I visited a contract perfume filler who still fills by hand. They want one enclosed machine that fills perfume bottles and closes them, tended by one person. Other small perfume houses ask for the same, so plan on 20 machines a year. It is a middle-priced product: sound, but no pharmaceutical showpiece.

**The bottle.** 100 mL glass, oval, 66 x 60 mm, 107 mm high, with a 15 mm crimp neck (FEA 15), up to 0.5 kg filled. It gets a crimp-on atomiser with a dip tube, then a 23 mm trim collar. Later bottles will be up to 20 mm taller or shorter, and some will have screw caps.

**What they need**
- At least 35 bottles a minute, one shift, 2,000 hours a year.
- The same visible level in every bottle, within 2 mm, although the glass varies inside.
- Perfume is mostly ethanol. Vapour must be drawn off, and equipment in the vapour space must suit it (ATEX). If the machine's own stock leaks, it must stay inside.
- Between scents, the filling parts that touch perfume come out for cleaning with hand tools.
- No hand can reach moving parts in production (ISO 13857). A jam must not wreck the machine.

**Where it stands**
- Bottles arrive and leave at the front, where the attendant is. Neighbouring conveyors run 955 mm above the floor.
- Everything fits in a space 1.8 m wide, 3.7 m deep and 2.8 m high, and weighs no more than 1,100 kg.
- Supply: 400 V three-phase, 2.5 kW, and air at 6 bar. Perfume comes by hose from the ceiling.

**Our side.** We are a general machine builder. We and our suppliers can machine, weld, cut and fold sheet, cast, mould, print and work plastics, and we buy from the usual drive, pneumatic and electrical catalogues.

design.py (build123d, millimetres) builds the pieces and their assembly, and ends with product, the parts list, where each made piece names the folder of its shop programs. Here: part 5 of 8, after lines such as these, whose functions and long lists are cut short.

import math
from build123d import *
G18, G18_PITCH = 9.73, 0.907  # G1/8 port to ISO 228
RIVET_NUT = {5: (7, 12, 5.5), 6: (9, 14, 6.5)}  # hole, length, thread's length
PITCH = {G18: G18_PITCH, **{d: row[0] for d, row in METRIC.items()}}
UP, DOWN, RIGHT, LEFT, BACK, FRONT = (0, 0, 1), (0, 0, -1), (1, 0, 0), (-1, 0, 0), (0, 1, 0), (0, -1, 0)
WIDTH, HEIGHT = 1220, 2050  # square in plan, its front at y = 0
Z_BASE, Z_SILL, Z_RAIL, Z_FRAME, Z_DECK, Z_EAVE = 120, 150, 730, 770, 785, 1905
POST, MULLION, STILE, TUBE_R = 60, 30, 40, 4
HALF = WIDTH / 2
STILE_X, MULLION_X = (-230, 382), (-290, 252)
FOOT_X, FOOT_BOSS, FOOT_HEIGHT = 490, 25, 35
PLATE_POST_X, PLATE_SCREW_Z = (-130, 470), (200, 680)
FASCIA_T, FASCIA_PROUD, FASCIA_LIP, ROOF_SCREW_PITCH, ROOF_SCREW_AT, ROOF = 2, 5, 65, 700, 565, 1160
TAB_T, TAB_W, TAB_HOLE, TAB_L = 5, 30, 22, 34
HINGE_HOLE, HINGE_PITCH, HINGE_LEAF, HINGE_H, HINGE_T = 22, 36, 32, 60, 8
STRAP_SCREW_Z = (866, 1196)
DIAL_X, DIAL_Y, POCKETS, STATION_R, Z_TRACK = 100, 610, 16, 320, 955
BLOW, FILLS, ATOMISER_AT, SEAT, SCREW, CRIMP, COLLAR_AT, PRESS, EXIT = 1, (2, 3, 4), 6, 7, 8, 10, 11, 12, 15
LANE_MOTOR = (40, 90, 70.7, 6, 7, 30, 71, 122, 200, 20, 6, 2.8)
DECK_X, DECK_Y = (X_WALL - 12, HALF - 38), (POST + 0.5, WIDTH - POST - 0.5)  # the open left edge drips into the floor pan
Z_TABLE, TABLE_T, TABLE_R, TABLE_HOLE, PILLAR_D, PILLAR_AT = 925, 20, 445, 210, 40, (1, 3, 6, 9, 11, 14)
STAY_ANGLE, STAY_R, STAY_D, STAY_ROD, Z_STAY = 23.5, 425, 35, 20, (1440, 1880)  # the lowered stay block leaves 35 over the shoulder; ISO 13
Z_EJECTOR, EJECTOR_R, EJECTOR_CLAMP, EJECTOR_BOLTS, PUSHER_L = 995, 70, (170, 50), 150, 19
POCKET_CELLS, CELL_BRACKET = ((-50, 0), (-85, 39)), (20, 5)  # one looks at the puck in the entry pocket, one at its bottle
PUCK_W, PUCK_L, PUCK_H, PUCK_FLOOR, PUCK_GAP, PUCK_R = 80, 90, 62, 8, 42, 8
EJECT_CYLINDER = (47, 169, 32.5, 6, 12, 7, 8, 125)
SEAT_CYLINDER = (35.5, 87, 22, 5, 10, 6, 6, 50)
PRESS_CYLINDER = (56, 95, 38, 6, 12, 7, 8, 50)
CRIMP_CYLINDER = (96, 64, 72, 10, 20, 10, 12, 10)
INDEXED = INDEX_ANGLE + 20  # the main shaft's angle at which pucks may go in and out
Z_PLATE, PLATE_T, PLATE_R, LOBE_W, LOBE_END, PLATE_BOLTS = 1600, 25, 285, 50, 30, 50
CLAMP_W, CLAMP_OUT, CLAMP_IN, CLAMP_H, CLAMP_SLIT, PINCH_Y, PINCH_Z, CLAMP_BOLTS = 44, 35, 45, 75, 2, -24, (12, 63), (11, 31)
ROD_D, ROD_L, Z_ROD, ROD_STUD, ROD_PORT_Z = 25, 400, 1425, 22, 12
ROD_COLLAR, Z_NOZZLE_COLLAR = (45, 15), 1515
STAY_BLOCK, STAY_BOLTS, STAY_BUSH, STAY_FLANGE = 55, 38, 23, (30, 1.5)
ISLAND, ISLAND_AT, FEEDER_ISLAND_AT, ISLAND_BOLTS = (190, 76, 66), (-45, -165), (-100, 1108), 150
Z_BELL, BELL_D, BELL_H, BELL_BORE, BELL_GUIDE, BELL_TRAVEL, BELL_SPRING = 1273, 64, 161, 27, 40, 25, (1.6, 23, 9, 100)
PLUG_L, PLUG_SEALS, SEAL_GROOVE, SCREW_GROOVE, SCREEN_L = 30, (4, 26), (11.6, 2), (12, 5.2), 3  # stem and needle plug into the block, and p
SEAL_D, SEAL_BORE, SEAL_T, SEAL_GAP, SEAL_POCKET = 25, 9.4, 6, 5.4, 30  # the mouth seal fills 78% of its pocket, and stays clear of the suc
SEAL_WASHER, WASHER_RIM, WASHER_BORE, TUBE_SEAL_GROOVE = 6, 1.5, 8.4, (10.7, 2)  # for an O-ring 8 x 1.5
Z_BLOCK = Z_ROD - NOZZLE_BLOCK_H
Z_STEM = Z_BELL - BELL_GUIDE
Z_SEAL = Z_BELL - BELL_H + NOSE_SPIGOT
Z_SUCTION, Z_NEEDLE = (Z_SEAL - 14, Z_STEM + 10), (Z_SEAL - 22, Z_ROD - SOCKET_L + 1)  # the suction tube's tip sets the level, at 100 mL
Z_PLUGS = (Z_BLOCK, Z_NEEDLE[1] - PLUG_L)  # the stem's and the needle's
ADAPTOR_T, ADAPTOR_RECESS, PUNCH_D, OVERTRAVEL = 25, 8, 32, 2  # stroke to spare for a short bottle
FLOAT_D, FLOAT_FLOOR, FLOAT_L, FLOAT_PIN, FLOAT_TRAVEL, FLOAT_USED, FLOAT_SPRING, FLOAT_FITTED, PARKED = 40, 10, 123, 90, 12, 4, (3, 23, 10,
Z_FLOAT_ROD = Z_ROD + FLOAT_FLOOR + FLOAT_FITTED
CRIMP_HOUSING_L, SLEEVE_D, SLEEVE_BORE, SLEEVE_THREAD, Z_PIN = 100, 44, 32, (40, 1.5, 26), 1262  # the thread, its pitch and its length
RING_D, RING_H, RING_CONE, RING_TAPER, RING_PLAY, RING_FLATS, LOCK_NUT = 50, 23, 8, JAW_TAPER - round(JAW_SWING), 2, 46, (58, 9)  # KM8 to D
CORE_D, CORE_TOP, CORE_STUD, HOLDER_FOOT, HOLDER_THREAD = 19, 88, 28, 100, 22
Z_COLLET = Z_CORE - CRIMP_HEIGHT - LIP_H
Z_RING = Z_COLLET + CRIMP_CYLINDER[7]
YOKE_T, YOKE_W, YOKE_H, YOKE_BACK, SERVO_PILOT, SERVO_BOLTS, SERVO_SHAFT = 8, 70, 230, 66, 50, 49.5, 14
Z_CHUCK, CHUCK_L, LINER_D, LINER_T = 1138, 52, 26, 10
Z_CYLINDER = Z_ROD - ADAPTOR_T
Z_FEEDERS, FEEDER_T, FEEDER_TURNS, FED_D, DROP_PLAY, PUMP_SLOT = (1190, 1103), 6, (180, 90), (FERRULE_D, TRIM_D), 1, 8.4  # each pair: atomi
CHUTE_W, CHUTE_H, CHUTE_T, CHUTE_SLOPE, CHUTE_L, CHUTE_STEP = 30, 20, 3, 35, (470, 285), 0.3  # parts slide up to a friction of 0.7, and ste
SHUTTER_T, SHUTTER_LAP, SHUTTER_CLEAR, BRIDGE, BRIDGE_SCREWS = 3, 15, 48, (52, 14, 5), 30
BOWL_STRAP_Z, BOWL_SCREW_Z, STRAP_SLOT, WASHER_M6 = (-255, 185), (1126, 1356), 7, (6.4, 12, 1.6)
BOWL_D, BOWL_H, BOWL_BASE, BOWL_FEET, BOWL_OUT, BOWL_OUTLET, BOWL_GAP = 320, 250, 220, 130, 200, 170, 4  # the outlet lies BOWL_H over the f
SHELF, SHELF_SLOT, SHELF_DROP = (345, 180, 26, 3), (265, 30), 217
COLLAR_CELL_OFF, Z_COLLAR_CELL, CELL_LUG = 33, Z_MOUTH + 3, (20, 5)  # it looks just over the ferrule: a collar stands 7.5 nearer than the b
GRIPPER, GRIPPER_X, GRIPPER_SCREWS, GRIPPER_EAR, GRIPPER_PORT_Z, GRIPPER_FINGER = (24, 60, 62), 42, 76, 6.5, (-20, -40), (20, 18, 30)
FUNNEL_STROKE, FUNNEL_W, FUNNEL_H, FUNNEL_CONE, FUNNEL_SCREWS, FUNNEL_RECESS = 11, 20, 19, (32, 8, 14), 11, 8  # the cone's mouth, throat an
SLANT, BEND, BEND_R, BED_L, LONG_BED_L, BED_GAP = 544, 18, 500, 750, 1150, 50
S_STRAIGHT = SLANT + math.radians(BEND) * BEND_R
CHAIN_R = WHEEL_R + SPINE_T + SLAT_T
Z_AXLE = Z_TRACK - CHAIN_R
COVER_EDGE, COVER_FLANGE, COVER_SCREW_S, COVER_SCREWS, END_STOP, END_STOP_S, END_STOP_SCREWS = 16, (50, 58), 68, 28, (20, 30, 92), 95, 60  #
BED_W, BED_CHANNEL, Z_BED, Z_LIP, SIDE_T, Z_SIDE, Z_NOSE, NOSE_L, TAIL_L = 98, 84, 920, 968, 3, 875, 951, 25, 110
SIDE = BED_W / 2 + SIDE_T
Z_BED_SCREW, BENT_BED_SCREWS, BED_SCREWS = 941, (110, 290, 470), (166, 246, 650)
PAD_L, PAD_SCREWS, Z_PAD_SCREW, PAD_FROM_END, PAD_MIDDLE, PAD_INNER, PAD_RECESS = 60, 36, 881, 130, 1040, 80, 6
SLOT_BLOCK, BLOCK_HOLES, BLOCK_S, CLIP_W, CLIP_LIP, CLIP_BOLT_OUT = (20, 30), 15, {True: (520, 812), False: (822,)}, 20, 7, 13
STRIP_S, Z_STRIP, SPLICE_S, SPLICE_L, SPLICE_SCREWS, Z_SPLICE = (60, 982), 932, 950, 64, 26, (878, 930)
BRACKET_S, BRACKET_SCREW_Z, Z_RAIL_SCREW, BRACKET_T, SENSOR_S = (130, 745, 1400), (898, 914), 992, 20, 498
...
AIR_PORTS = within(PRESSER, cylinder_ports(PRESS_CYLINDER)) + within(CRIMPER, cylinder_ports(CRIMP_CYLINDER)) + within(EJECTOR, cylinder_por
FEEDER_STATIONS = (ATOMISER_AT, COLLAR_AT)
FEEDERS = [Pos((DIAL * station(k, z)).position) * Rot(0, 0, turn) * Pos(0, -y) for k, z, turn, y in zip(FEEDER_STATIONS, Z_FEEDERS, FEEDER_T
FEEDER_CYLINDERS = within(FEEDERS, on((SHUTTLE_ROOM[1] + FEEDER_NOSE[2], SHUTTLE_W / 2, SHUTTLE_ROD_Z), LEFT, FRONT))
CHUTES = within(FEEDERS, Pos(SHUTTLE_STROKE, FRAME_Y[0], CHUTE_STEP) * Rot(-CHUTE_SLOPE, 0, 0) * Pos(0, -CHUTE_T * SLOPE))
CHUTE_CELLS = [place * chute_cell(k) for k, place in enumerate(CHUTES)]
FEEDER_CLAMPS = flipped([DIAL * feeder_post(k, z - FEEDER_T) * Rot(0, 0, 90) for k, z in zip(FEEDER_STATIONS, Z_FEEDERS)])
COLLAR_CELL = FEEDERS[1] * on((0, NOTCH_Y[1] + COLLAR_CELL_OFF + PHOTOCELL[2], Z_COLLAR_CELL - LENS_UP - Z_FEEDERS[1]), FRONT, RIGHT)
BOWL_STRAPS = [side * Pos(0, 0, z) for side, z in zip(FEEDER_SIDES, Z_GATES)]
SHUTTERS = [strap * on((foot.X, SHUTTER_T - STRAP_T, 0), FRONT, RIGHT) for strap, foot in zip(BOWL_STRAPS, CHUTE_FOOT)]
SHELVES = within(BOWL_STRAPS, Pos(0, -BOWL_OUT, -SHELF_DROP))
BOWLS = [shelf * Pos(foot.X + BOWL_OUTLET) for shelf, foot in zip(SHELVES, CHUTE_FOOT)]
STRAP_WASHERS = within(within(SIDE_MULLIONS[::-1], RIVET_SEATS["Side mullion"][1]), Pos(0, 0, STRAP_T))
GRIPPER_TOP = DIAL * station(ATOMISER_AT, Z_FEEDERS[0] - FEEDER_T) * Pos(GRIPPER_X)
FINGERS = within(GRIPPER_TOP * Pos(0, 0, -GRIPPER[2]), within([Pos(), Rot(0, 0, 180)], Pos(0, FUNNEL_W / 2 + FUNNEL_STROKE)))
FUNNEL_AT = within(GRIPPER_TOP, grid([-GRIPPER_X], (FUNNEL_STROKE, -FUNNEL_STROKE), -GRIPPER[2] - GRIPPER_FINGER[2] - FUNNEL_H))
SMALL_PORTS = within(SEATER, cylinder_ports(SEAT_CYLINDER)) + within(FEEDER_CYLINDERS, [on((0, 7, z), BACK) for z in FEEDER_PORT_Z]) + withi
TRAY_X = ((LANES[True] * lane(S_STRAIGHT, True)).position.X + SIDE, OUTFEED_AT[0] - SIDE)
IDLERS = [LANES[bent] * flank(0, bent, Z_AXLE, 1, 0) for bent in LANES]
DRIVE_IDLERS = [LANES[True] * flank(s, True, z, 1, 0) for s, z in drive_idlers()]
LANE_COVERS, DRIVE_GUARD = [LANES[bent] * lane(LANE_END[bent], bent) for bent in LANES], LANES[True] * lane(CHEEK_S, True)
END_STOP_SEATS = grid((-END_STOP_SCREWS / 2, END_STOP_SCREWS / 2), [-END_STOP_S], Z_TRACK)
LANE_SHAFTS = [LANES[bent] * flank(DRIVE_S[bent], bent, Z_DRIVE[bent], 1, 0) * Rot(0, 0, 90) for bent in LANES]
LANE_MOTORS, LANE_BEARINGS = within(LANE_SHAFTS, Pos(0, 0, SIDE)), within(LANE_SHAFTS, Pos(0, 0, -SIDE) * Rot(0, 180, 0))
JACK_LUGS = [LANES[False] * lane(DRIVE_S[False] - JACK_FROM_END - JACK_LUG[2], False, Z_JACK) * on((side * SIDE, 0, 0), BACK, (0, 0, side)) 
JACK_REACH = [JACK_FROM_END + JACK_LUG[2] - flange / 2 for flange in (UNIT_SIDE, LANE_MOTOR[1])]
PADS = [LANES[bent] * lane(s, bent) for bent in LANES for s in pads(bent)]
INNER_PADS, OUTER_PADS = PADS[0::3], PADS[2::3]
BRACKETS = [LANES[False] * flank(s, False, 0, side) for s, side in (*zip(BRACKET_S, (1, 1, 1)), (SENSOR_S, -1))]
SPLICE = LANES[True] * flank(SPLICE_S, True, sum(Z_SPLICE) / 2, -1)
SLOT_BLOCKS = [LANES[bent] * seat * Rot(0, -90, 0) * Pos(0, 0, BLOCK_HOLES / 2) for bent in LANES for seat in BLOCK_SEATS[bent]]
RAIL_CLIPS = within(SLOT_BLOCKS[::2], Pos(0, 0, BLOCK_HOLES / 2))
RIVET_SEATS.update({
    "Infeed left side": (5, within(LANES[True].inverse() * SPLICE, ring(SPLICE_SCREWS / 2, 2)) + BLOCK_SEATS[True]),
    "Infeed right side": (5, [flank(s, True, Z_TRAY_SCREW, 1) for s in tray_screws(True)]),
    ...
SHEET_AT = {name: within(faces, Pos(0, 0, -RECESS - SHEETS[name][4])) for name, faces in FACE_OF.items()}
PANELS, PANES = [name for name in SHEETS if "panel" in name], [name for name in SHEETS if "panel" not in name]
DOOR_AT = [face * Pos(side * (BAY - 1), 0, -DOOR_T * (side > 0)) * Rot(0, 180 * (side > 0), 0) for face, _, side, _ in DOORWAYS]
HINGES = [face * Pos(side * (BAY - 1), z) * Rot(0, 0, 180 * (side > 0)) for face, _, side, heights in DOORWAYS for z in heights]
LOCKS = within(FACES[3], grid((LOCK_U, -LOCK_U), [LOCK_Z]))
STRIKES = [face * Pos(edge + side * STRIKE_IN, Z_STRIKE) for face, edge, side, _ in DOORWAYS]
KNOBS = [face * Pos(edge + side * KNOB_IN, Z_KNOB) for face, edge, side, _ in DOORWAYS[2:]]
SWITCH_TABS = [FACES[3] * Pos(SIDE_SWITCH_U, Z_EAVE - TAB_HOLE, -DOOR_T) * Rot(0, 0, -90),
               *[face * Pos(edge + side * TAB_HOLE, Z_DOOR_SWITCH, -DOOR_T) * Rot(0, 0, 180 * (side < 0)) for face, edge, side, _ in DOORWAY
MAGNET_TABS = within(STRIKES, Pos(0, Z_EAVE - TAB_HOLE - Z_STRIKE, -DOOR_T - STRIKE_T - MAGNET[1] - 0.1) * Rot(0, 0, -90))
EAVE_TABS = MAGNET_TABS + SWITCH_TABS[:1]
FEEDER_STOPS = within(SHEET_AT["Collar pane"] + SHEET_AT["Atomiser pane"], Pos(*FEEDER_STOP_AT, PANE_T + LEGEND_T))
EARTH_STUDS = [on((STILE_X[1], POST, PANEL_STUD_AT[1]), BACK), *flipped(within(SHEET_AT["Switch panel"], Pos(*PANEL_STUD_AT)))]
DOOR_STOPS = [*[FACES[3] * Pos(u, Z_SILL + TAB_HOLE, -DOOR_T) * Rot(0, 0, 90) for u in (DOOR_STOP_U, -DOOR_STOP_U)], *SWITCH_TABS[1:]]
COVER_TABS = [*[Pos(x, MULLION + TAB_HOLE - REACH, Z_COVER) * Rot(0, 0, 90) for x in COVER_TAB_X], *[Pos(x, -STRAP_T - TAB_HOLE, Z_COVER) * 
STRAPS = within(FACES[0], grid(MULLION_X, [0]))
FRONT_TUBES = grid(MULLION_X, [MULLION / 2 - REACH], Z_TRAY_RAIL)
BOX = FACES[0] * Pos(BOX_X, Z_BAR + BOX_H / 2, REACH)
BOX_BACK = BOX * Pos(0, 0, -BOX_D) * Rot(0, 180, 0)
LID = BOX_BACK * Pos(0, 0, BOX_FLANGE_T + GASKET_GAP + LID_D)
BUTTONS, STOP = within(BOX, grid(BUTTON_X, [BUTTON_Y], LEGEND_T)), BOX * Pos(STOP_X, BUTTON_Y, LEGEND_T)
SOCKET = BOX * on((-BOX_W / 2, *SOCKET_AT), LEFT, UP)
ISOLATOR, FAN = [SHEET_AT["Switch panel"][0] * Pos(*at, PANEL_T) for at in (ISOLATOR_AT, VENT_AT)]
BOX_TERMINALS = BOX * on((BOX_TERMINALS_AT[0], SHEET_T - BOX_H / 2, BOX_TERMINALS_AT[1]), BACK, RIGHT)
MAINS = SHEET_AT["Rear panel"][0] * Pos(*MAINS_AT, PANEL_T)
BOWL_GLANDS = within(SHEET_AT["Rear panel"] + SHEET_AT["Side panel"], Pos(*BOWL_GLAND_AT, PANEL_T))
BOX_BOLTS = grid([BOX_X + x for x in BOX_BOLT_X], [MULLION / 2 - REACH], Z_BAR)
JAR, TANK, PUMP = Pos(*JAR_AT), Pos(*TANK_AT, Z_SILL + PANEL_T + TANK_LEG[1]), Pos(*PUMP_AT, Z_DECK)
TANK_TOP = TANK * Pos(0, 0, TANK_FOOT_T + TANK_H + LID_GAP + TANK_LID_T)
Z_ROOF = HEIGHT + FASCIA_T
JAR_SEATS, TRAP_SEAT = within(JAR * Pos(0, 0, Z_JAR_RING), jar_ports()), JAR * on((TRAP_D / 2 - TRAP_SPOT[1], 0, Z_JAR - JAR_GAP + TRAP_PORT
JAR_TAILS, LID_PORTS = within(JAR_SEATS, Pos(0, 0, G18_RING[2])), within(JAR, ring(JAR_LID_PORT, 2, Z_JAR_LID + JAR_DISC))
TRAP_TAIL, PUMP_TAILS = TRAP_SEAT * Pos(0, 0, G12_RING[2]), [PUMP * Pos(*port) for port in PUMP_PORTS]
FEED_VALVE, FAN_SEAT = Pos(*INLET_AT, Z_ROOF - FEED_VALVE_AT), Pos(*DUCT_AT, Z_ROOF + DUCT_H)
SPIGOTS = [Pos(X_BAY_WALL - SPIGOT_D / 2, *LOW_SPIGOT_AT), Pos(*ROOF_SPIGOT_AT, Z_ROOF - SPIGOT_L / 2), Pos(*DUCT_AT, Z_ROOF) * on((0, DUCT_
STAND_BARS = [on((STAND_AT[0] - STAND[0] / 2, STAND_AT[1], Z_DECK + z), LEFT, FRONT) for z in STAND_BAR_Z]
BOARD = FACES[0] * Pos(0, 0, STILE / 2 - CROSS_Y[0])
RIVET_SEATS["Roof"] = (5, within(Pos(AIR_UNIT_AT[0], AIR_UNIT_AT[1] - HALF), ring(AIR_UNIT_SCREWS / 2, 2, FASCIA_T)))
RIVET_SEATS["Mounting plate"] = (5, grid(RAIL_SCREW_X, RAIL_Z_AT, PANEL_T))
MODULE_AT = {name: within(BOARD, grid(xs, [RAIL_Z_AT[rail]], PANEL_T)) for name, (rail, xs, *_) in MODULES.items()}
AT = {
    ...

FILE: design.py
    "Stay screw": flipped([DIAL * polar(STAY_ANGLE, STAY_R, Z_TABLE - TABLE_T)]),
    "Stay rod": [DIAL * polar(STAY_ANGLE, STAY_R, Z_STAY[0])],
    "Ejector clamp": EJECTOR_CLAMPS,
    "Ejector clamp screw": within(EJECTOR_CLAMPS, on((EJECTOR_BOLTS / 2, 40 - EJECTOR_R, 0), FRONT)),
    "Ejector cylinder": [EJECTOR],
    "Ejector rod": [EJECTOR],
    "Ejector screw": flipped(within(EJECTOR, square(EJECT_CYLINDER[2], -10))),
    "Pusher": [PUSHER],
    "Pusher screw": [PUSHER * Pos(0, 0, 10)],
    "Cell bracket": [CLAMP_FACE],
    "Pocket photocell": within(CELL_SEATS, Pos(0, 0, CELL_BRACKET[1])),
    "Puck cell screw": flipped([CELL_SEATS[0] * Pos(0, 0, -10)]),
    "Bottle cell screw": flipped(CELL_SEATS[1:]),
    "Puck": ON_DIAL + ON_LANE,
    "Bottle": within(ON_DIAL + ON_LANE, Pos(0, 0, PUCK_FLOOR)),
    "Atomiser": MOUTHS[ATOMISER_AT:],
    "Trim collar": MOUTHS[COLLAR_AT:] + ON_TRAY,
    # Head plate
    "Column hub": [DIAL * Pos(0, 0, Z_PLATE)],
    "Column screw": [DIAL * Pos(0, 0, Z_PLATE + 10)],
    "Head plate": [DIAL * Pos(0, 0, Z_PLATE)],
    "Head plate screw": within(DIAL, ring(PLATE_BOLTS, 4, Z_PLATE + PLATE_T)),
    "Head clamp": CLAMPS,

    "Clamp foot screw": flipped(within(CLAMPS, grid((-CLAMP_BOLTS[0], CLAMP_BOLTS[0]), CLAMP_BOLTS[1:], -PLATE_T))),
    "Pinch screw": within(CLAMPS, [on((6 - CLAMP_W / 2, PINCH_Y, z), LEFT) for z in PINCH_Z]),
    "Stay block": [STAY],
    "Stay bush": [STAY * Pos(0, 0, -STAY_FLANGE[1])],
    "Stay block screw": within(STAY, ring(STAY_BOLTS / 2 + 2, 2, PLATE_T, 90)),
    "Valve island": [VALVES, FEEDER_VALVES],  # the second works the feeders
    "Island screw": within(VALVES, ring(ISLAND_BOLTS / 2, 2, 30)),
    "Island spacer": within(FEEDER_VALVES, ring(ISLAND_BOLTS / 2, 2, -MULLION)),  # keeps the island clear of spills
    "Deck island screw": within(FEEDER_VALVES, ring(ISLAND_BOLTS / 2, 2, 30)),
    # Blow and fill heads
    "Nozzle rod": within(NOZZLES, Pos(0, 0, Z_ROD)),
    "Needle": within(NOZZLES, Pos(0, 0, Z_NEEDLE[0])),
    "Needle hub": within(NOZZLES, Pos(0, 0, Z_PLUGS[1])),
    "Drip screen": within(NOZZLES[1:], Pos(0, 0, Z_NEEDLE[0])),
    "Nozzle block": within(NOZZLES, Pos(0, 0, Z_BLOCK)),
    "Nozzle stem": within(NOZZLES, Pos(0, 0, Z_STEM)),
    "Plug seal": within(NOZZLES, [Pos(0, 0, Z_PLUGS[k] + PLUG_SEALS[n]) for k, n in ((0, 1), (1, 0), (1, 1))]),
    "Plug screw": within(NOZZLES, [on((0, SCREW_GROOVE[0] / 2 + 16, z + PLUG_L / 2), BACK) for z in Z_PLUGS]),
    "Suction tube": within(NOZZLES, Pos(0, 0, Z_SUCTION[0])),
    "Bell": within(NOZZLES, Pos(0, 0, Z_BELL)),
    "Bell nose": flipped(within(NOZZLES, Pos(0, 0, Z_BELL - BELL_H))),
    "Mouth seal": within(NOZZLES, Pos(0, 0, Z_SEAL)),
    "Seal washer": within(NOZZLES, Pos(0, 0, Z_SEAL + SEAL_GAP)),
    "Tube seal": within(NOZZLES[1:], Pos(0, 0, Z_SEAL + SEAL_GAP + SEAL_WASHER / 2)),  # the blow head holds no vacuum, and has none
    "Bell spring": within(NOZZLES, Pos(0, 0, Z_BELL)),
    "Nozzle tail": FEED_PORTS[1:],
    "Port ring": FEED_SEATS,
    "Suction valve": VACUUM_PORTS[1:],
    "Dust filter": VACUUM_PORTS[:1],
    # Closing heads: a bottle takes the screw head or the crimp head, and the other is raised in its clamp, as the screw head is here
    "Tool rod": within([HEAD[SEAT], HEAD[PRESS]], Pos(0, 0, Z_ROD)),
    "Float rod": within(FLOATS, Pos(0, 0, Z_FLOAT_ROD)),
    "Float sleeve": within(FLOATS, Pos(0, 0, Z_ROD)),
    "Float spring": within(FLOATS, Pos(0, 0, Z_ROD + FLOAT_FLOOR)),
    "Float pin": within(FLOATS, on((-FLOAT_D / 2, 0, Z_ROD + FLOAT_PIN), RIGHT)),
    "Rod collar": within(NOZZLES, Pos(0, 0, Z_NOZZLE_COLLAR)) + within([HEAD[SEAT], HEAD[PRESS], *FLOATS], Pos(0, 0, Z_PLATE + PLATE_T + CLAMP_H)),
    "Seat adaptor": [HEAD[SEAT] * Pos(0, 0, Z_CYLINDER)],
    "Seat adaptor screw": within(HEAD[SEAT], square(SEAT_CYLINDER[2], Z_ROD - ADAPTOR_RECESS)),
    "Seat cylinder": [SEATER],
    "Seat rod": [SEATER],
    "Seat punch": PUNCHES[:1],
    "Seat punch screw": [PUNCHES[0] * Pos(0, 0, 20)],
    "Press adaptor": [HEAD[PRESS] * Pos(0, 0, Z_CYLINDER)],
    "Press adaptor screw": within(HEAD[PRESS], square(PRESS_CYLINDER[2], Z_ROD)),
    "Press cylinder": [PRESSER],
    "Press rod": [PRESSER],
    "Punch": PUNCHES[1:],
    "Punch screw": [PUNCHES[1] * Pos(0, 0, 20)],
    "Crimp adaptor": [HEAD[CRIMP] * Pos(0, 0, Z_CYLINDER)],
    "Crimp cylinder": [CRIMPER],
    "Crimp rod": [CRIMPER],
    "Crimp adaptor screw": within(HEAD[CRIMP], square(CRIMP_CYLINDER[2], Z_ROD)),
    "Crimp screw": within(CRIMPER, square(CRIMP_CYLINDER[2], CRIMP_CYLINDER[1] + 12)),
    "Crimp housing": [HEAD[CRIMP] * Pos(0, 0, Z_CYLINDER - CRIMP_CYLINDER[1])],
    "Crimp sleeve": [CRIMPER * Pos(0, 0, CRIMP_CYLINDER[1] + CRIMP_CYLINDER[5])],
    "Closing ring": [HEAD[CRIMP] * Pos(0, 0, Z_RING)],
    "Ring nut": [HEAD[CRIMP] * Pos(0, 0, Z_RING + RING_H)],
    "Collet": [HEAD[CRIMP] * Pos(0, 0, Z_COLLET)],
    "Crimp core": flipped([HEAD[CRIMP] * Pos(0, 0, Z_COLLET + CORE_TOP)]),
    "Core holder": [HEAD[CRIMP] * Pos(0, 0, Z_COLLET)],
    "Core nut": flipped([HEAD[CRIMP] * Pos(0, 0, Z_COLLET + HOLDER_FOOT)]),
    "Cross pin": [HEAD[CRIMP] * on((-30, 0, Z_PIN), RIGHT)],
    "Spindle yoke": [SCREW_HEAD * Pos(0, 0, Z_ROD)],
    "Yoke nut": flipped([SCREW_HEAD * Pos(0, 0, Z_ROD - YOKE_T)]),
    "Spindle motor": [SERVO],
    "Spindle shaft": [SERVO],
    "Spindle motor screw": flipped(within(SERVO, square(SERVO_BOLTS, -YOKE_T))),
    "Chuck": [SCREW_HEAD * Pos(0, 0, Z_CHUCK)],
    "Chuck liner": [SCREW_HEAD * Pos(0, 0, Z_CHUCK)],
    "Chuck set screw": [SCREW_HEAD * on((0, -16, Z_CHUCK + CHUCK_L - 10), FRONT)],
    "Air fitting": FEED_PORTS[:1] + AIR_PORTS,
    "Small air fitting": SMALL_PORTS,
    "Atomiser post": [DIAL * feeder_post(ATOMISER_AT, Z_TABLE)],
    "Atomiser plate": [FEEDERS[0]],
    "Atomiser chute": [CHUTES[0], CHUTES[0] * Pos(0, -CHUTE_L[0]) * Rot(0, 0, 180)],
    "Atomiser shuttle": [FEEDERS[0]],
    "Collar post": [DIAL * feeder_post(COLLAR_AT, Z_TABLE)],
    "Collar plate": [FEEDERS[1]],
    "Collar chute": [CHUTES[1]],
    "Collar shuttle": [FEEDERS[1]],
    "Feeder post screw": flipped([DIAL * feeder_post(k, Z_TABLE - TABLE_T) for k in FEEDER_STATIONS]),
    "Feeder screw": flipped(within(FEEDER_CLAMPS, grid((-CLAMP_BOLTS[0], CLAMP_BOLTS[0]), CLAMP_BOLTS[1:], -FEEDER_T))),
    "Feeder clamp": FEEDER_CLAMPS,
    "Feeder pinch screw": within(FEEDER_CLAMPS, [on((6 - CLAMP_W / 2, PINCH_Y, z), LEFT) for z in PINCH_Z]),
    "Shuttle frame": FEEDERS,
    "Feeder cylinder": FEEDER_CYLINDERS,
    "Feeder rod": FEEDER_CYLINDERS,
    "Gripper": [GRIPPER_TOP * Pos(0, 0, -GRIPPER[2])],
    "Gripper finger": FINGERS,
    "Gripper screw": flipped(within(GRIPPER_TOP, ring(GRIPPER_SCREWS / 2, 2, -GRIPPER_EAR, 90))),
    "Inner funnel": FUNNEL_AT[:1],
    "Outer funnel": FUNNEL_AT[1:],
    "Funnel screw": flipped(within(FINGERS, ring(FUNNEL_SCREWS / 2, 2, FUNNEL_RECESS - GRIPPER_FINGER[2] - FUNNEL_H))),
    "Cell lug": [COLLAR_CELL],
    "Collar photocell": [COLLAR_CELL],
    "Collar cell screw": flipped([COLLAR_CELL * Pos(0, 0, -CELL_LUG[1])]),
    "Chute photocell": CHUTE_CELLS,
    "Chute bridge": SHUTTERS,
    "Bridge screw": within(SHUTTERS, bridge_screws(SHUTTER_T)),
    "Atomiser shutter": SHUTTERS[:1],
    "Collar shutter": SHUTTERS[1:],
    "Bowl strap": BOWL_STRAPS,
    "Strap washer": STRAP_WASHERS,
    "Bowl strap screw": within(STRAP_WASHERS, Pos(0, 0, WASHER_M6[2])),
    "Bowl arm": within(BOWL_STRAPS, on((0, -STRAP_T, TUBE_R - MULLION / 2 - SHELF_DROP), FRONT, RIGHT)),
    "Bowl shelf": SHELVES,
    "Atomiser bowl": BOWLS[:1],
    "Collar bowl": BOWLS[1:],
    "Bowl screw": flipped(within(BOWLS, square(BOWL_FEET, -SHELF[3]))),
    # Lanes
    "Infeed left side": [LANES[True]],
    "Infeed right side": [LANES[True]],
    "Outfeed left side": [LANES[False]],
    "Outfeed right side": [LANES[False]],
    "Bent bed": [LANES[True]],
    "Long bed": [LANES[True] * lane(S_STRAIGHT, True)],
    "Straight bed": [LANES[False] * lane(s, False) for s in (BED_GAP, BED_GAP + BED_L)],
    "Bed screw": [LANES[b] * flank(s, b, Z_BED_SCREW, side, SIDE + SIDE_T * (b and side < 0 and s < STRIP_S[1])) for b, side in BOTH for s in bed_screws(b)],
    "Return pad": PADS,
    "Pad screw": within(PADS, [flank(s, False, Z_PAD_SCREW, side) for s in (-PAD_SCREWS / 2, PAD_SCREWS / 2) for side in (-1, 1)]),
    "Return guide": [LANES[True]],
    "Return guide screw": [LANES[True] * flank(s, True, Z_PAD_SCREW, side) for s in RETURN_GUIDE_SCREWS for side in (-1, 1)],
    "Infeed chain": [LANES[True]],
    "Outfeed chain": [LANES[False]],
    "Idler axle": IDLERS,
    "Idler": IDLERS,
    "Dead plate": list(LANES.values()),
    "Guide pin": within([DIAL * pocket(k, Z_TRACK, GUIDE_PIN_OUT) for k in (0, EXIT)], ring(PUCK_W / 2 + 1 + GUIDE_PIN[0] / 2, 2)),
    "Axle screw": [LANES[b] * flank(0, b, Z_AXLE, side, SIDE + SHEET_T) for b, side in BOTH],
    "Drive idler axle": DRIVE_IDLERS,
    "Drive idler": DRIVE_IDLERS,
    "Drive axle screw": [LANES[True] * flank(s, True, z, side) for s, z in drive_idlers() for side in (-1, 1)],
    "Drive guard": [DRIVE_GUARD],
    "Guard screw": within(within(DRIVE_GUARD, RIVET_SEATS["Drive guard"][1]), Pos(0, 0, SIDE_T)),
    "Infeed cover": LANE_COVERS[:1],
    "Outfeed cover": LANE_COVERS[1:],
    "Lane cover screw": within(LANE_COVERS, cover_screws(-1, SIDE) + cover_screws(1, SIDE)),
    "End stop": [LANE_COVERS[1] * Pos(0, -END_STOP_S, Z_TRACK) * ALONG_X],
    "End stop screw": within(within(LANE_COVERS[1], END_STOP_SEATS), Pos(0, 0, END_STOP[1])),
    "Lane shaft": LANE_SHAFTS,
    "Lane key": within(LANE_SHAFTS, [on((0, LANE_SHAFT / 2 - 3.5, z), BACK, UP) for z in (0, SIDE + LANE_MOTOR[5] + LANE_MOTOR[6] / 2)]),
    "Sprocket": LANE_SHAFTS,
    "Sprocket set screw": within(LANE_SHAFTS, on((0, -LANE_SHAFT / 2 - 10, 29), FRONT)),
    "Lane bearing": LANE_BEARINGS,
    "Lane ring": LANE_BEARINGS,
    "Ring set screw": within(LANE_BEARINGS, on((0, -LANE_SHAFT / 2 - 6, UNIT_GRUB), FRONT)),
    "Lane gear motor": LANE_MOTORS,
    "Lane gear output": LANE_MOTORS,
    "Lane motor bolt": within(LANE_MOTORS, square(LANE_MOTOR[2], LANE_MOTOR[4])),
    "Lane motor nut": flipped(within(LANE_MOTORS, square(LANE_MOTOR[2], -SIDE_T))),
    "Lane bearing bolt": within(LANE_BEARINGS, square(UNIT_BOLTS, UNIT_FLANGE)),
    "Lane bearing nut": flipped(within(LANE_BEARINGS, square(UNIT_BOLTS, -SIDE_T))),
    "Jack lug": JACK_LUGS,
    "Jack screw": [lug * Pos(0, JACK_OUT, 45 - reach) for lug, reach in zip(JACK_LUGS, JACK_REACH)],
    "Jack nut": within(JACK_LUGS, Pos(0, JACK_OUT)),
    "Lane foot": within(INNER_PADS, Pos(0, 0, Z_DECK)),
    "Lane foot screw": within(INNER_PADS, ring(LANE_FOOT_SCREWS, 3, Z_DECK + LANE_FOOT_T, 90)),
    "Lane post": within(INNER_PADS, Pos(0, 0, Z_DECK + LANE_FOOT_T)),
    "Lane leg": within(OUTER_PADS, Pos(0, 0, Z_BASE - 10)),
    "Leg foot": within(OUTER_PADS, Pos(0, 0, FOOT_HEIGHT)),
    "Leg nut": flipped(within(OUTER_PADS, Pos(0, 0, Z_BASE - 10))),
    "Leg screw": within(INNER_PADS + OUTER_PADS, Pos(0, 0, Z_AXLE - CHAIN_R - PAD_RECESS)),
    "Rail strip": [LANES[True]],
    "Splice plate": [SPLICE],
    "Splice screw": within(SPLICE, ring(SPLICE_SCREWS / 2, 2, SIDE_T)),
    "Slot block": SLOT_BLOCKS,
    "Slot block screw": within(SLOT_BLOCKS, on((SLOT_BLOCK[0], 0, -BLOCK_HOLES / 2), RIGHT)),
    "Rail clip": RAIL_CLIPS,
    "Rail clip screw": within(RAIL_CLIPS, on((CLIP_BOLT_OUT, SLOT_BLOCK[0] / 2 + SHEET_T, 0), BACK)),
    "Rail bracket": BRACKETS,
    "Bracket screw": within(BRACKETS, grid([0], BRACKET_SCREW_Z, BRACKET_T)),
    "Guide rail": [LANES[False] * on((SIDE - GUIDE_RAIL[0] / 2, -GUIDE_RAIL_S[0], Z_RAIL_SCREW), FRONT, RIGHT)],
    "Guide clip": within(BRACKETS[:-1], Pos(0, Z_RAIL_SCREW, BRACKET_T) * Rot(0, -90, 0)),
    "Rail screw": within(BRACKETS[:-1], Pos(0, Z_RAIL_SCREW, BRACKET_T + PANEL_T)),
    "Queue photocell": [BRACKETS[-1] * Pos(0, Z_RAIL_SCREW, BRACKET_T)],
    "Queue photocell screw": flipped([BRACKETS[-1] * Pos(0, Z_RAIL_SCREW)]),
    "Parts tray": [Pos()],
    "Tray screw": [on((x + SHEET_T * s, y, Z_TRAY_SCREW), (s, 0, 0)) for x, s in zip(TRAY_X, (1, -1)) for y in TRAY_SCREW_Y],
    "Parts cup": [Pos(*CUP_AT, Z_TRAY)],
    "Tab": [p for name in SHEETS for p in within(SHEET_AT[name], sheet_screws(name))] + EAVE_TABS + DOOR_STOPS,
    "Floor pan": flipped([Pos(sum(PAN_X) / 2, HALF, Z_SILL)]),
    "Base sheet": [Pos(0, 0, Z_BASE - SHEET_T)],
    "Bay wall": [Pos(X_BAY_WALL) * ALONG_X],
    "Drip lip": [Pos(DECK_X[0]) * ALONG_X],
    "Bay panel": SHEET_AT["Bay panel"],
    "Switch panel": SHEET_AT["Switch panel"],
    "Corner panel": SHEET_AT["Corner panel"],
    "Side panel": SHEET_AT["Side panel"],
    "Rear panel": SHEET_AT["Rear panel"],
    "Panel screw": [p for name in PANELS for p in within(SHEET_AT[name], sheet_screws(name, PANEL_T))],
    "Left pane": SHEET_AT["Left pane"],
    "Middle pane": SHEET_AT["Middle pane"],
    "Collar pane": SHEET_AT["Collar pane"],
    "Atomiser pane": SHEET_AT["Atomiser pane"],
    "Pane screw": [p for name in PANES for p in within(SHEET_AT[name], sheet_screws(name, PANE_T))],
    "Side door": DOOR_AT[:2],
    "Front door": DOOR_AT[2:3],
    "Service door": DOOR_AT[3:],
    "Hinge post leaf": HINGES,
    "Hinge door leaf": HINGES,
    "Hinge post screw": within(HINGES, grid([-HINGE_HOLE], (-HINGE_PITCH / 2, HINGE_PITCH / 2), HINGE_T - 4)),
    "Hinge door screw": flipped(within(HINGES, grid([HINGE_HOLE], (-HINGE_PITCH / 2, HINGE_PITCH / 2), -DOOR_T))),
    "Door interlock": LOCKS[:1],
    "Interlock actuator": LOCKS[1:],
    "Interlock screw": flipped(within(LOCKS, ring(LOCK_SCREWS / 2, 2, -DOOR_T, 90))),
    "Door strike": flipped(within(STRIKES, Pos(0, 0, -DOOR_T))),
    "Strike screw": within(STRIKES, ring(STRIKE_SCREWS / 2, 2)),
    "Door magnet": MAGNET_TABS,
    "Door knob": KNOBS,
    "Knob screw": flipped(within(KNOBS, Pos(0, 0, -DOOR_T))),
    "Switch actuator": within(SWITCH_TABS[1:], Pos(36, 0)),
    "Top actuator": [SWITCH_TABS[0] * Pos(36, 0)],
    "Door switch": flipped(within(SWITCH_TABS[1:], Pos(0, 0, -TAB_T))),
    "Top switch": flipped([SWITCH_TABS[0] * Pos(0, 0, -TAB_T)]),  # sees the left doors open together
    "Door switch screw": flipped(within(SWITCH_TABS, Pos(0, 0, -TAB_T - 25))),
    "Isolator plate": [ISOLATOR],
    "Isolator knob": [ISOLATOR],
    "Isolator contacts": [ISOLATOR],
    "Mains gland": [MAINS],
    "Gland nut": [MAINS],
    "Bowl gland": BOWL_GLANDS,
    "Bowl gland nut": BOWL_GLANDS,
    "Filter fan": [FAN],
    "Fan screw": flipped(within(FAN, square(VENT_SCREWS, -PANEL_T))),
    "Weld stud": EARTH_STUDS,
    "Stud nut": within(EARTH_STUDS, Pos(0, 0, 3)),
    # Control frame and box
    "Strap": grid(MULLION_X, [0]),
    "Strap screw": within(STRAPS, grid([0], STRAP_SCREW_Z, STRAP_T)),
    "Tray rail": within(grid(MULLION_X, [-REACH], Z_TRAY_RAIL + MULLION / 2), ALONG_Y),
    "Left upright": FRONT_TUBES[:1],
    "Right upright": FRONT_TUBES[1:],
    "Top bar": [Pos(MULLION_X[0] - MULLION / 2, MULLION / 2 - REACH, Z_BAR - MULLION / 2) * ALONG_X],
    "Bar sleeve": within(BOX_BOLTS, Pos(0, 0, -MULLION)),
    "Tray bar": [FRONT_TUBES[0] * Pos(MULLION / 2, 0, MULLION / 2) * ALONG_X],
    "Drip tray": [Pos(0, 0, Z_TRAY_RAIL + MULLION)],
    "Cover tab": COVER_TABS,
    "Tunnel cover": [Pos(0, 0, Z_COVER)],
    "Cover screw": within(COVER_TABS, Pos(0, 0, COVER_T)),
    "Control box": [BOX],
    "Box flange": [BOX_BACK],
    "Box gasket": [BOX_BACK * Pos(0, 0, BOX_FLANGE_T)],
    "Lid spacer": within(BOX_BACK, lid_screws(BOX_FLANGE_T)),
    "Box lid": [LID],
    "Lid screw": within(LID, lid_screws(0)),
    "Lid edge screw": within(LID, lid_edge_screws()),
    "Lid edge nut": flipped(within(within(LID, lid_edge_screws()), Pos(0, 0, -SHEET_T))),
    "Box bolt": flipped(within(BOX_BOLTS, Pos(0, 0, -MULLION))),
    "Box bar": [Pos(BOX_X, MULLION / 2 - REACH, Z_BAR + SHEET_T) * ALONG_X],
    "Box terminals": [BOX_TERMINALS],
    "Box terminal screw": flipped(within(BOX_TERMINALS, ring(BOX_TERMINAL_SCREWS / 2, 2, -SHEET_T))),
    "Touch panel": [BOX * Pos(*SCREEN_AT)],
    "Touch screen": [BOX * Pos(*SCREEN_AT)],

    "Touch panel screw": flipped(within(BOX, screen_screws(-SHEET_T))),
    "Legend plate": within(BUTTONS, Pos(0, 0, -LEGEND_T)),
    "Button bezel": BUTTONS,
    "Red button": BUTTONS[:1],
    "Green button": BUTTONS[1:2],
    "Amber button": BUTTONS[2:],
    "Button contacts": BUTTONS,
    "Stop disc": within([STOP, *FEEDER_STOPS], Pos(0, 0, -LEGEND_T)),
    "Stop collar": [STOP, *FEEDER_STOPS],
    "Stop mushroom": [STOP, *FEEDER_STOPS],
    "Stop contacts": [STOP, *within(FEEDER_STOPS, Pos(0, 0, PANEL_T - LEGEND_T - PANE_T))],
    "Service socket": [SOCKET],
    "Socket back": [SOCKET * Pos(0, 0, PANEL_T - SHEET_T)],
    "Rating plate": [BOX * on((-BOX_W / 2, BOX_H / 2 - 55, -BOX_D / 2), LEFT, UP)],
    # Vacuum jar, tank and roof
    "Jar base": [JAR * Pos(0, 0, Z_JAR)],
    "Jar trap": [JAR * Pos(0, 0, Z_JAR - JAR_GAP)],
    "Trap gasket": [JAR * Pos(0, 0, Z_JAR - JAR_SEAL)],
    "Trap screw": within(JAR, ring(TRAP_SCREWS, 2, Z_JAR + JAR_DISC + 5)),
    "Jar ring": [JAR * Pos(0, 0, Z_JAR_RING)],
    "Jar lid": [JAR * Pos(0, 0, Z_JAR_LID)],
    "Lower glass": [JAR * Pos(0, 0, Z_JAR + JAR_DISC + JAR_GAP)],
    "Upper glass": [JAR * Pos(0, 0, Z_JAR_RING + JAR_DISC + JAR_GAP)],
    "Jar seal": [JAR * Pos(0, 0, z) for z in (Z_JAR + JAR_DISC, Z_JAR_RING - JAR_SEAL, Z_JAR_RING + JAR_DISC, Z_JAR_LID - JAR_SEAL)],
    "Rod seal": [JAR * Pos(0, 0, Z_JAR_LID + JAR_DISC - JAR_GAP)],
    "Jar rod": [JAR * Pos(0, 0, Z_JAR_LID + JAR_DISC + 20)],
    "Jar hanger": [JAR * Pos(0, 0, Z_JAR_LID + JAR_DISC)],
    "Hanger screw": [JAR * Pos(0, 0, HEIGHT - FASCIA_T)],
    "Jar tail": JAR_TAILS,
    "Drain tail": [TRAP_TAIL],
    "Jar port ring": JAR_SEATS,
    "Drain ring": [TRAP_SEAT],
    "Overflow trap": LID_PORTS[:1],
    "Level probe": [LID_PORTS[1], *within(TANK_TOP, tank_ports([TANK_PROBE]))],
    "Tank foot": [TANK],
    "Tank leg": flipped(within(TANK, ring(TANK_LEG_R, 3))),
    "Drain valve": flipped([TANK]),
    "Tank shell": [TANK * Pos(0, 0, TANK_FOOT_T)],
    "Tank lid": [TANK_TOP * Pos(0, 0, -TANK_LID_T)],
    "Lid gasket": [TANK_TOP * Pos(0, 0, -TANK_LID_T - LID_GASKET[1])],
    "Dip tube": flipped(within(TANK_TOP, tank_ports(TANK_FEEDS, -TANK_LID_T))),
    "Lid pin": flipped(within(TANK_TOP, ring(TANK_D / 2 - PIPE_WALL - LID_PIN[0] / 2 - 1, 3, -TANK_LID_T))),
    "Tank tail": within(TANK_TOP, tank_ports(TANK_FEEDS)),
    "Return pump": within(TANK_TOP, tank_ports(TANK_INLETS[:1])),
    "Float valve": within(TANK_TOP, tank_ports(TANK_INLETS[1:])),
    "Vacuum pump": [PUMP],
    "Vacuum pump screw": within(PUMP, grid([PUMP_SCREWS / 2], (-35, 35), 8)),
    "Pump tail": PUMP_TAILS,
    "Vent tail": [TANK_TOP, *flipped(within(Pos(*DUCT_AT, HEIGHT - VENT_BAR[1]), ring(VENT_TAILS / 2, 2)))],
    "Roof": [Pos(0, HALF, HEIGHT)],
    "Roof screw": within(TURNS, grid((-ROOF_SCREW_PITCH / 2, ROOF_SCREW_PITCH / 2), [-ROOF_SCREW_AT], Z_ROOF)),
    "Vapour duct": [Pos(*DUCT_AT, Z_ROOF)],
    "Vapour spigot": SPIGOTS,
    "Vent bar": [Pos(*DUCT_AT, HEIGHT) * ALONG_X],
    "Duct fan": [FAN_SEAT],
    "Hose riser": [Pos(*RISER_AT, Z_ROOF)],
    "Inlet valve": [Pos(*INLET_AT, Z_ROOF)],
    "Inlet nut": [Pos(*INLET_AT, Z_ROOF)],
    "Feed valve": [FEED_VALVE],
    "Air unit": [Pos(*AIR_UNIT_AT, Z_ROOF)],
    "Air unit screw": within(Pos(*AIR_UNIT_AT, Z_ROOF), ring(AIR_UNIT_SCREWS / 2, 2, 3)),
    "Roof grommet": [Pos(*AIR_WAY_AT, HEIGHT)],
    "Box grommet": [BOX * on((CONDUIT_AT[0], SHEET_T - BOX_H / 2, CONDUIT_AT[1]), FRONT)],
    "Deck gland": [Pos(*at, Z_DECK) for at in DECK_GLAND_AT],
    "Deck gland nut": [Pos(*at, Z_DECK) for at in DECK_GLAND_AT],
    "Stand post": [Pos(*STAND_AT, Z_DECK)],
    "Stand screw": flipped(within(Pos(*STAND_AT, Z_FRAME), ring(STAND_SCREWS / 2, 2, 0, 90))),
    "Stand bar": STAND_BARS,
    "Stand bar screw": within(STAND_BARS, ring(STAND_SCREWS / 2, 2, STAND_BAR[0])),
    # Electrical plate
    "Mounting plate": [BOARD],
    "Mounting plate screw": within(BOARD, grid(PLATE_POST_X, PLATE_SCREW_Z, PANEL_T)),
    "Earth stud": flipped([BOARD * Pos(*EARTH_AT)]),
    "Earth nut": [BOARD * Pos(*EARTH_AT, PANEL_T)],
    "Top hat rail": within(BOARD, grid([0], RAIL_Z_AT, PANEL_T)),
    "Top hat screw": within(BOARD, grid(RAIL_SCREW_X, RAIL_Z_AT, PANEL_T + 1)),
    "Breaker": MODULE_AT["Breaker"],
    "Contactor": MODULE_AT["Contactor"],
    "Safety relay": MODULE_AT["Safety relay"],
    "Power supply": MODULE_AT["Power supply"],
    "Controller": MODULE_AT["Controller"],
    "Terminal row": MODULE_AT["Terminal row"],
    "Main inverter": MODULE_AT["Main inverter"],
    "Lane inverter": MODULE_AT["Lane inverter"],
    "Servo drive": MODULE_AT["Servo drive"],
    "Pump starter": MODULE_AT["Pump starter"],
}

# A part that serves in several places has one line in the parts list; its copies are numbered through its uses.
SHARED = {
    "Head clamp": ("Head clamp", "Feeder clamp"), "Pinch screw": ("Pinch screw", "Feeder pinch screw"), "Port ring": ("Port ring", "Jar port ring"), "Bar sleeve": ("Bar sleeve", "Island spacer"),
    "Idler": ("Idler", "Drive idler"), "Idler axle": ("Idler axle", "Drive idler axle"), "Axle screw": ("Axle screw", "Drive axle screw"),
    "Panel screw": ("Panel screw", "Bridge screw"), "Strap screw": ("Strap screw", "Bowl strap screw"), "Bottle cell screw": ("Bottle cell screw", "Collar cell screw"),
    "Cap screw M5x12": ("Gripper screw", "Rail clip screw"), "Cap screw M5x16": ("Trip switch screw", "Spindle motor screw"), "Cap screw M6x20": ("Tube screw", "Ejector screw"),
    "Cap screw M6x40": ("Stay block screw", "Box bolt"), "Cap screw M6x45": ("Island screw", "Trap screw"), "Cap screw M8x20": ("Anvil screw", "Pusher screw", "Feeder screw", "Vacuum pump screw"),
    "Cap screw M8x30": ("Hub screw", "Punch screw", "Stand screw"), "Cap screw M8x40": ("Head plate screw", "Clamp foot screw"), "Cap screw M10x30": ("Indexer screw", "Crimp screw", "Hanger screw"),
    "Cap screw M10x40": ("Stay screw", "Crimp adaptor screw", "Feeder post screw"), "Button screw M4x10": ("Fan screw", "Box terminal screw"),
    "Button screw M5x16": ("Guard screw", "Lane cover screw", "Splice screw", "Tray screw", "Hinge post screw", "Roof screw", "Air unit screw", "Top hat screw"),
    "Button screw M5x20": ("Bed screw", "Return guide screw"), "Button screw M5x30": ("Rail screw", "Queue photocell screw", "Door switch screw"),
    "Button screw M5x35": ("Slot block screw", "Bracket screw", "Lid screw"), "Button screw M6x25": ("Guide screw", "Pocket screw"),
}
PIECE_OF = {use: piece for piece, shared in SHARED.items() for use in shared}


def uses(piece):
    return SHARED.get(piece, (piece,))


def places_of(piece):
    return [place for use in uses(piece) for place in AT[use]]


def placed(piece, name):
    return [place * piece for place in places_of(name)]


def xyz(place, point=(0, 0, 0)):
    return [round(v, 3) for v in (place * Pos(*point)).position]


def way(place, direction=UP):
    return [round(v, 5) for v in (place * Pos(*direction)).position - place.position]


def made(folder, material, finish=None, **more):
    return {"folder": folder, "material": material, "finish": finish or material, **more}


def bought(name, material, finish, grams, **more):
    return {"bought": name, "material": material, "finish": finish, "grams": grams, **more}


def female(d, depth, places, pitch=None):
    """Tapped holes that go down from the places."""
    return [{"male": False, "d": d, "pitch": pitch or PITCH[d], "from": xyz(p), "to": xyz(p, (0, 0, -depth))} for p in places]


def male(d, z0, z1, pitch=None):
    return [{"male": True, "d": d, "pitch": pitch or PITCH[d], "from": [0, 0, z0], "to": [0, 0, z1]}]


def some(use, numbers):
    """The copies that have these numbers within one use."""
    piece = PIECE_OF.get(use, use)
    before = sum(len(AT[other]) for other in uses(piece)[: uses(piece).index(use)])
    return [f"{piece}-{before + k}" for k in numbers]


def copies(*names):
    """All copies of the uses named; a copy's own name stands for itself."""
    return [c for name in names for c in (some(name, range(1, len(AT[name]) + 1)) if name in AT else [name])]


def place_of(copy):
    name, number = copy.rsplit("-", 1)
    return places_of(name)[int(number) - 1]


def pairs(first, second, kind):
    """Joins the copies of two lists, one to one."""
    return [[a, b, kind] for a, b in zip(copies(*first), copies(*second), strict=True)]


def seams(first, second, kind="weld", reach=0.3):
    """Joins each copy of the first list to those of the second that it meets."""
    listed = [uses(PIECE_OF.get(use, use)) for use in AT]
    names = [c for use, shared in zip(AT, listed) if use == shared[0] for c in copies(*shared)]
    box = {c: assembly.children[names.index(c)].bounding_box() for c in copies(*first, *second)}
    overlap = lambda a, b: sorted(min(p, q) - max(r, s) for p, q, r, s in zip(box[a].max, box[b].max, box[a].min, box[b].min))
    met = {(a, b) for a in copies(*first) for b in copies(*second) if a != b and overlap(a, b)[0] > -reach and overlap(a, b)[1] > 1}
    return [[a, b, kind] for a, b in sorted(met) if a < b or (b, a) not in met]


def put(name, direction=UP, travel=100, own=False, **more):
    """Steps that bring in the copies of a piece; with own, the direction is the piece's."""
    steps = {}
    for copy in copies(*name if isinstance(name, list) else [name]):
        steps.setdefault(tuple(way(place_of(copy), direction)) if own else direction, []).append(copy)
    return [{"put": group, "from": list(source), "travel": travel, **more} for source, group in steps.items()]


def screw(name, travel=40):
    """Screws and nuts come in along their own axes."""
    return put(name, UP, travel, own=True)


def rivets(*hosts):
    """Sets the rivet nuts of these pieces."""
    return screw([nut for nut, host in RIVETED.items() if host in copies(*hosts)], 16)


def unit(name, steps, direction=UP, travel=100, path=None):
    """A group that is built aside, then brought in."""
    return [{"group": name, "steps": steps}, {"put": ["@" + name], **({"path": path} if path else {"from": list(direction), "travel": travel})}]


def blind_nut(d):
    _, length, thread = RIVET_NUT[d]
    return bought(f"stainless blind rivet nut M{d}, reduced head, sheet 0.5 to 3", SS, STEEL, round(0.016 * d**3, 1), threads=female(d, thread, [Pos(0, 0, thread - length)]))


def joint(name, kind, base, place, axis=UP, **more):
    return {"name": name, "type": kind, "on": base, "moves": name, "at": xyz(place), "axis": way(place, axis), **more}


SS, SS316, S355, AL, POM = "stainless steel 304", "stainless steel 316", "structural steel S355", "aluminium 6061-T6", "acetal (POM)"
STEEL, BLACK, CREAM = "stainless steel", "black plastic", "#e6dcbc plastic"

# Each rivet nut, and the copy that it is set in
RIVETED = {}
for size in RIVET_NUT:
    seats = [(host, place_of(host) * seat) for name, (d, local) in RIVET_SEATS.items() if d == size for host in copies(name) for seat in local]
    AT[f"Rivet nut M{size}"] = [place for _, place in seats]
    RIVETED.update(zip(copies(f"Rivet nut M{size}"), [host for host, _ in seats]))


TUBES = ["Left post", "Door post", "Rear post", "Sill", "Foot rail", "Waist rail", "Deck rail", "Cross rail", "Stile", "Plate post", "Rocker post", "Mullion", "Side mullion"]


INDEX_UNIT = "barrel cam index gearbox, 16 stops, 120 degree index, hollow hub, 250 N m"
MAIN_UNIT = "worm gear motor size 63, 35:1, with brake motor IEC 80, 0.75 kW, 400 V, 40 rpm, 125 N m"
PILLOW_UNIT = "pillow block bearing UCP206 with grub screws"


def cylinder(bore, size, grams):
    threads = female(size[3], 2 * size[3], cylinder_bolts(size)) + female(port_size(size)[0], 7.5, cylinder_ports(size))
    return bought(f"ISO 21287 air cylinder, bore {bore}, stroke {size[7]}, with ATEX reed switches", "aluminium", "aluminium", grams, threads=threads)


def piston(bore, size, grams):
    return {**cylinder(bore, size, grams), "material": SS, "finish": STEEL, "threads": female(size[6], 1.75 * size[6], [Pos(0, 0, size[1] + size[5])])}


ATOMISERS_ON, COLLARS_ON = some("Atomiser", range(1, EXIT - ATOMISER_AT + 1)), some("Trim collar", range(1, EXIT - COLLAR_AT + 1))
CARRIED = some("Puck", range(1, EXIT)) + some("Bottle", range(1, EXIT)) + ATOMISERS_ON[:-1] + COLLARS_ON[:-1]
FED, FUNNELS = ("atomiser", "collar"), ("inner", "outer")
FEEDER_UNIT, GRIPPER_UNIT = "ISO 6432 round air cylinder, bore 10, stroke 25, with ATEX reed switches", "parallel gripper air cylinder, two pistons of bore 12, opens 22, with ATEX reed switches"


def hose_tail():
    return bought("stainless hose tail G1/8 x 8 with captive seal", SS316, STEEL, 12, threads=male(G18, -6.3, 0))


def ptfe_ring(size):
    bore, outside, thick = size
    return bought(f"PTFE sealing ring {bore} x {outside} x {thick}, DIN 7603 A", "PTFE", "white plastic", round(0.0017 * (outside**2 - bore**2) * thick, 1))


def bowl_feeder(parts):
    return bought(f"piezo bowl feeder 320 with its controller, tooled for {parts}, 60 a minute, 24 V 24 W", SS, STEEL, 15000, threads=female(6, 12, flipped(square(BOWL_FEET))))


SERVO_UNIT = "servo gear motor 60 mm, 200 W, 48 V, planetary 5:1, with encoder, 2.9 N m, IP65, ATEX"
BRAZED = (("Needle", "Needle hub"), ("Nozzle rod", "Nozzle block"), ("Suction tube", "Nozzle stem"))
NOZZLE_NUMBERS, QUARTERS, FLOAT_NAMES = range(1, len(NOZZLES) + 1), ((1, 1), (-1, 1), (-1, -1), (1, -1)), ("crimp float", "screw float")


LANE_UNIT = "worm gear motor size 40, 20:1, with motor IEC 63, 0.18 kW, 400 V, 70 rpm, 19 N m"
LANE_BEARING = "stainless flanged bearing unit UCF204, shaft 20, bolts 64 apart"
LANE_NAMES, DRIVE_IDLER_NAMES, QUEUE = ("infeed", "outfeed"), ("first snub", "second snub", "tail idler"), range(len(ON_LANE))
# How far each waiting puck moves in a cycle; the sixth goes round the bend.
ADVANCE = {f"puck {k + 1}": round(math.degrees(FEED / BEND_R), 1) if k == 5 else FEED for k in QUEUE}


def queue_joint(k):
    name = f"puck {k + 1}"
    more = dict(range=[0, ADVANCE[name]], after={"main shaft": INDEXED, **dict(list(ADVANCE.items())[:k])}, lifts_off=True)
    if k == 5:
        return joint(name, "hinge", "frame", LANES[True] * Pos(BEND_R, -SLANT, Z_TRACK), DOWN, **more)
    return joint(name, "slide", "frame", ON_LANE[k], BACK, **more)


def float_steps(k):
    return unit(f"float {k}", [*put(f"Float sleeve-{k}"), *put(f"Float spring-{k}", UP, 130), *put(f"Float rod-{k}"), *put(f"Float pin-{k}", UP, 50, own=True)])


def feeder_steps(k, part, *more):
    """A feeder is built on the bench, goes in from its side of the cabinet and down its post, and is set to a bottle."""
    return unit(f"{part.lower()} feeder", [
        *put(f"{part} plate"), *put(f"Shuttle frame-{k}"), *put(f"{part} chute", tuple(way(CHUTES[k - 1], FRONT))), *put(f"Chute bridge-{k}"), *put(["Cell lug"] * (part == "Collar"), DOWN), *screw(f"Chute photocell-{k}"),
        *put(some("Feeder clamp", [k]), DOWN), *screw(some("Feeder screw", (2 * k - 1, 2 * k))), *screw(some("Feeder pinch screw", (2 * k - 1, 2 * k))),
        *put(f"{part} shuttle"), *put([f"Feeder cylinder-{k}", f"Feeder rod-{k}"], DOWN, own=True), *screw(some("Small air fitting", (2 * k + 1, 2 * k + 2))), *more,
    ], path=[[0, 0, 140], way(FEEDERS[k - 1], (0, -500, 0))])


def bowl_steps(k, part):
    """The welded bracket slides down over the chute's end, and is set to the chute before the bowl goes on."""
    two, out = (2 * k - 1, 2 * k), tuple(way(BOWL_STRAPS[k - 1], FRONT))
    bracket = [*put(f"Bowl strap-{k}"), *put(f"{part} shutter", out), *put(f"Bowl arm-{k}", out), *put(f"Bowl shelf-{k}", RIGHT, own=True)]
    return [*unit(f"{part.lower()} bracket", bracket, way(CHUTES[k - 1], FRONT), 150), *screw(some("Strap washer", two)), *screw(some("Bowl strap screw", two)), *screw(some("Bridge screw", two)),
            *put(f"{part} bowl"), *screw(some("Bowl screw", range(4 * k - 3, 4 * k + 1)))]


def lane_steps(k, bent, beds, sides):
    """A lane is built on the bench with its post and leg, and goes in through the control frame."""
    of = lambda name: copies(name)[(k - 1) * len(AT[name]) // 2 : k * len(AT[name]) // 2]
    (sprocket_key, motor_key), (inner_pad, middle_pad, outer_pad) = of("Lane key"), of("Return pad")
    only_here = [*screw("Return guide screw"), *put("Rail strip", LEFT), *put("Splice plate", LEFT), *screw("Splice screw")] if bent else []
    blocks = (1, 2) if bent else (3,)
    only_here += [*put(some("Slot block", blocks), RIGHT, own=True), *screw(some("Slot block screw", blocks)), *put(f"Rail clip-{k}"), *screw(some("Rail clip screw", [k]), 60)]
    sensor = [] if bent else [*put("Rail bracket-4", LEFT), *screw(some("Bracket screw", (7, 8))), *put("Queue photocell", LEFT), *screw("Queue photocell screw")]
    split = 2 * len(bed_screws(True))
    screws = copies("Bed screw")[:split] if bent else copies("Bed screw")[split:]
    if bent:
        tension = [*[step for n in (1, 2, 3) for step in unit(f"drive idler {n}", [*put(some("Drive idler axle", [n])), *put(some("Drive idler", [n]), UP, 110, own=True)], DOWN, 200)], *screw("Drive axle screw")]
    else:
        tension = [*put("Jack lug", BACK, 30, own=True), *[step for n in (1, 2) for step in unit(f"jack {n}", [*put(f"Jack screw-{n}"), *put(f"Jack nut-{n}", DOWN, own=True)], way(JACK_LUGS[n - 1]), 30)]]
    return unit(LANE_NAMES[k - 1], [
        *put(sides[0]), *rivets(sides[0]), *[step for b in beds for step in put(b)], *put(middle_pad, DOWN), *(put("Return guide", DOWN) if bent else []),
        *unit(f"lane post {k}", [*put(of("Lane foot")), *put(of("Lane post")), *put(inner_pad), *screw(f"Leg screw-{k}")], DOWN),
        *unit(f"lane leg {k}", [*put(of("Lane leg")), *unit(f"leg foot {k}", [*put(of("Leg foot")), *put(of("Leg nut"))], DOWN), *put(outer_pad), *screw(f"Leg screw-{k + 2}")], DOWN),
        *unit(f"idler {k}", [*put(of("Idler axle")), *put(of("Idler"), UP, 110, own=True)]),
        *unit(f"lane shaft {k}", [*put(of("Lane shaft")), *put(sprocket_key, own=True), *put(of("Sprocket"), LEFT, 120), *screw(of("Sprocket set screw"))], RIGHT), *put(sides[1], RIGHT, 200), *rivets(sides[1]),
        *only_here, *screw(screws), *screw(of("Pad screw")), *unit(f"dead plate {k}", [*put(of("Dead plate")), *put(of("Guide pin"))]), *screw(of("Axle screw")), *sensor, *tension,
        *put(of("Lane bearing") + of("Lane ring"), LEFT), *put(motor_key, own=True), *put(of("Lane gear motor") + of("Lane gear output"), RIGHT, 120),
        *[{"put": [bolt], "path": [[17, 0, 0], [0, 150 * (-1) ** n, 0]]} for n, bolt in enumerate(of("Lane motor bolt"))],
        *screw(of("Lane bearing bolt")), *screw(of("Lane motor nut") + of("Lane bearing nut"), 10), *screw(of("Ring set screw")),
    ], path=[[0, 0, 30], [0, -1000, 0]] if bent else [[0, 0, 30], [0, -100, 0], [-5, 0, 0], [0, -900, 0]])


def glass(size, grams):
    return bought(f"toughened glass {size}, drilled", "glass", "clear", grams)
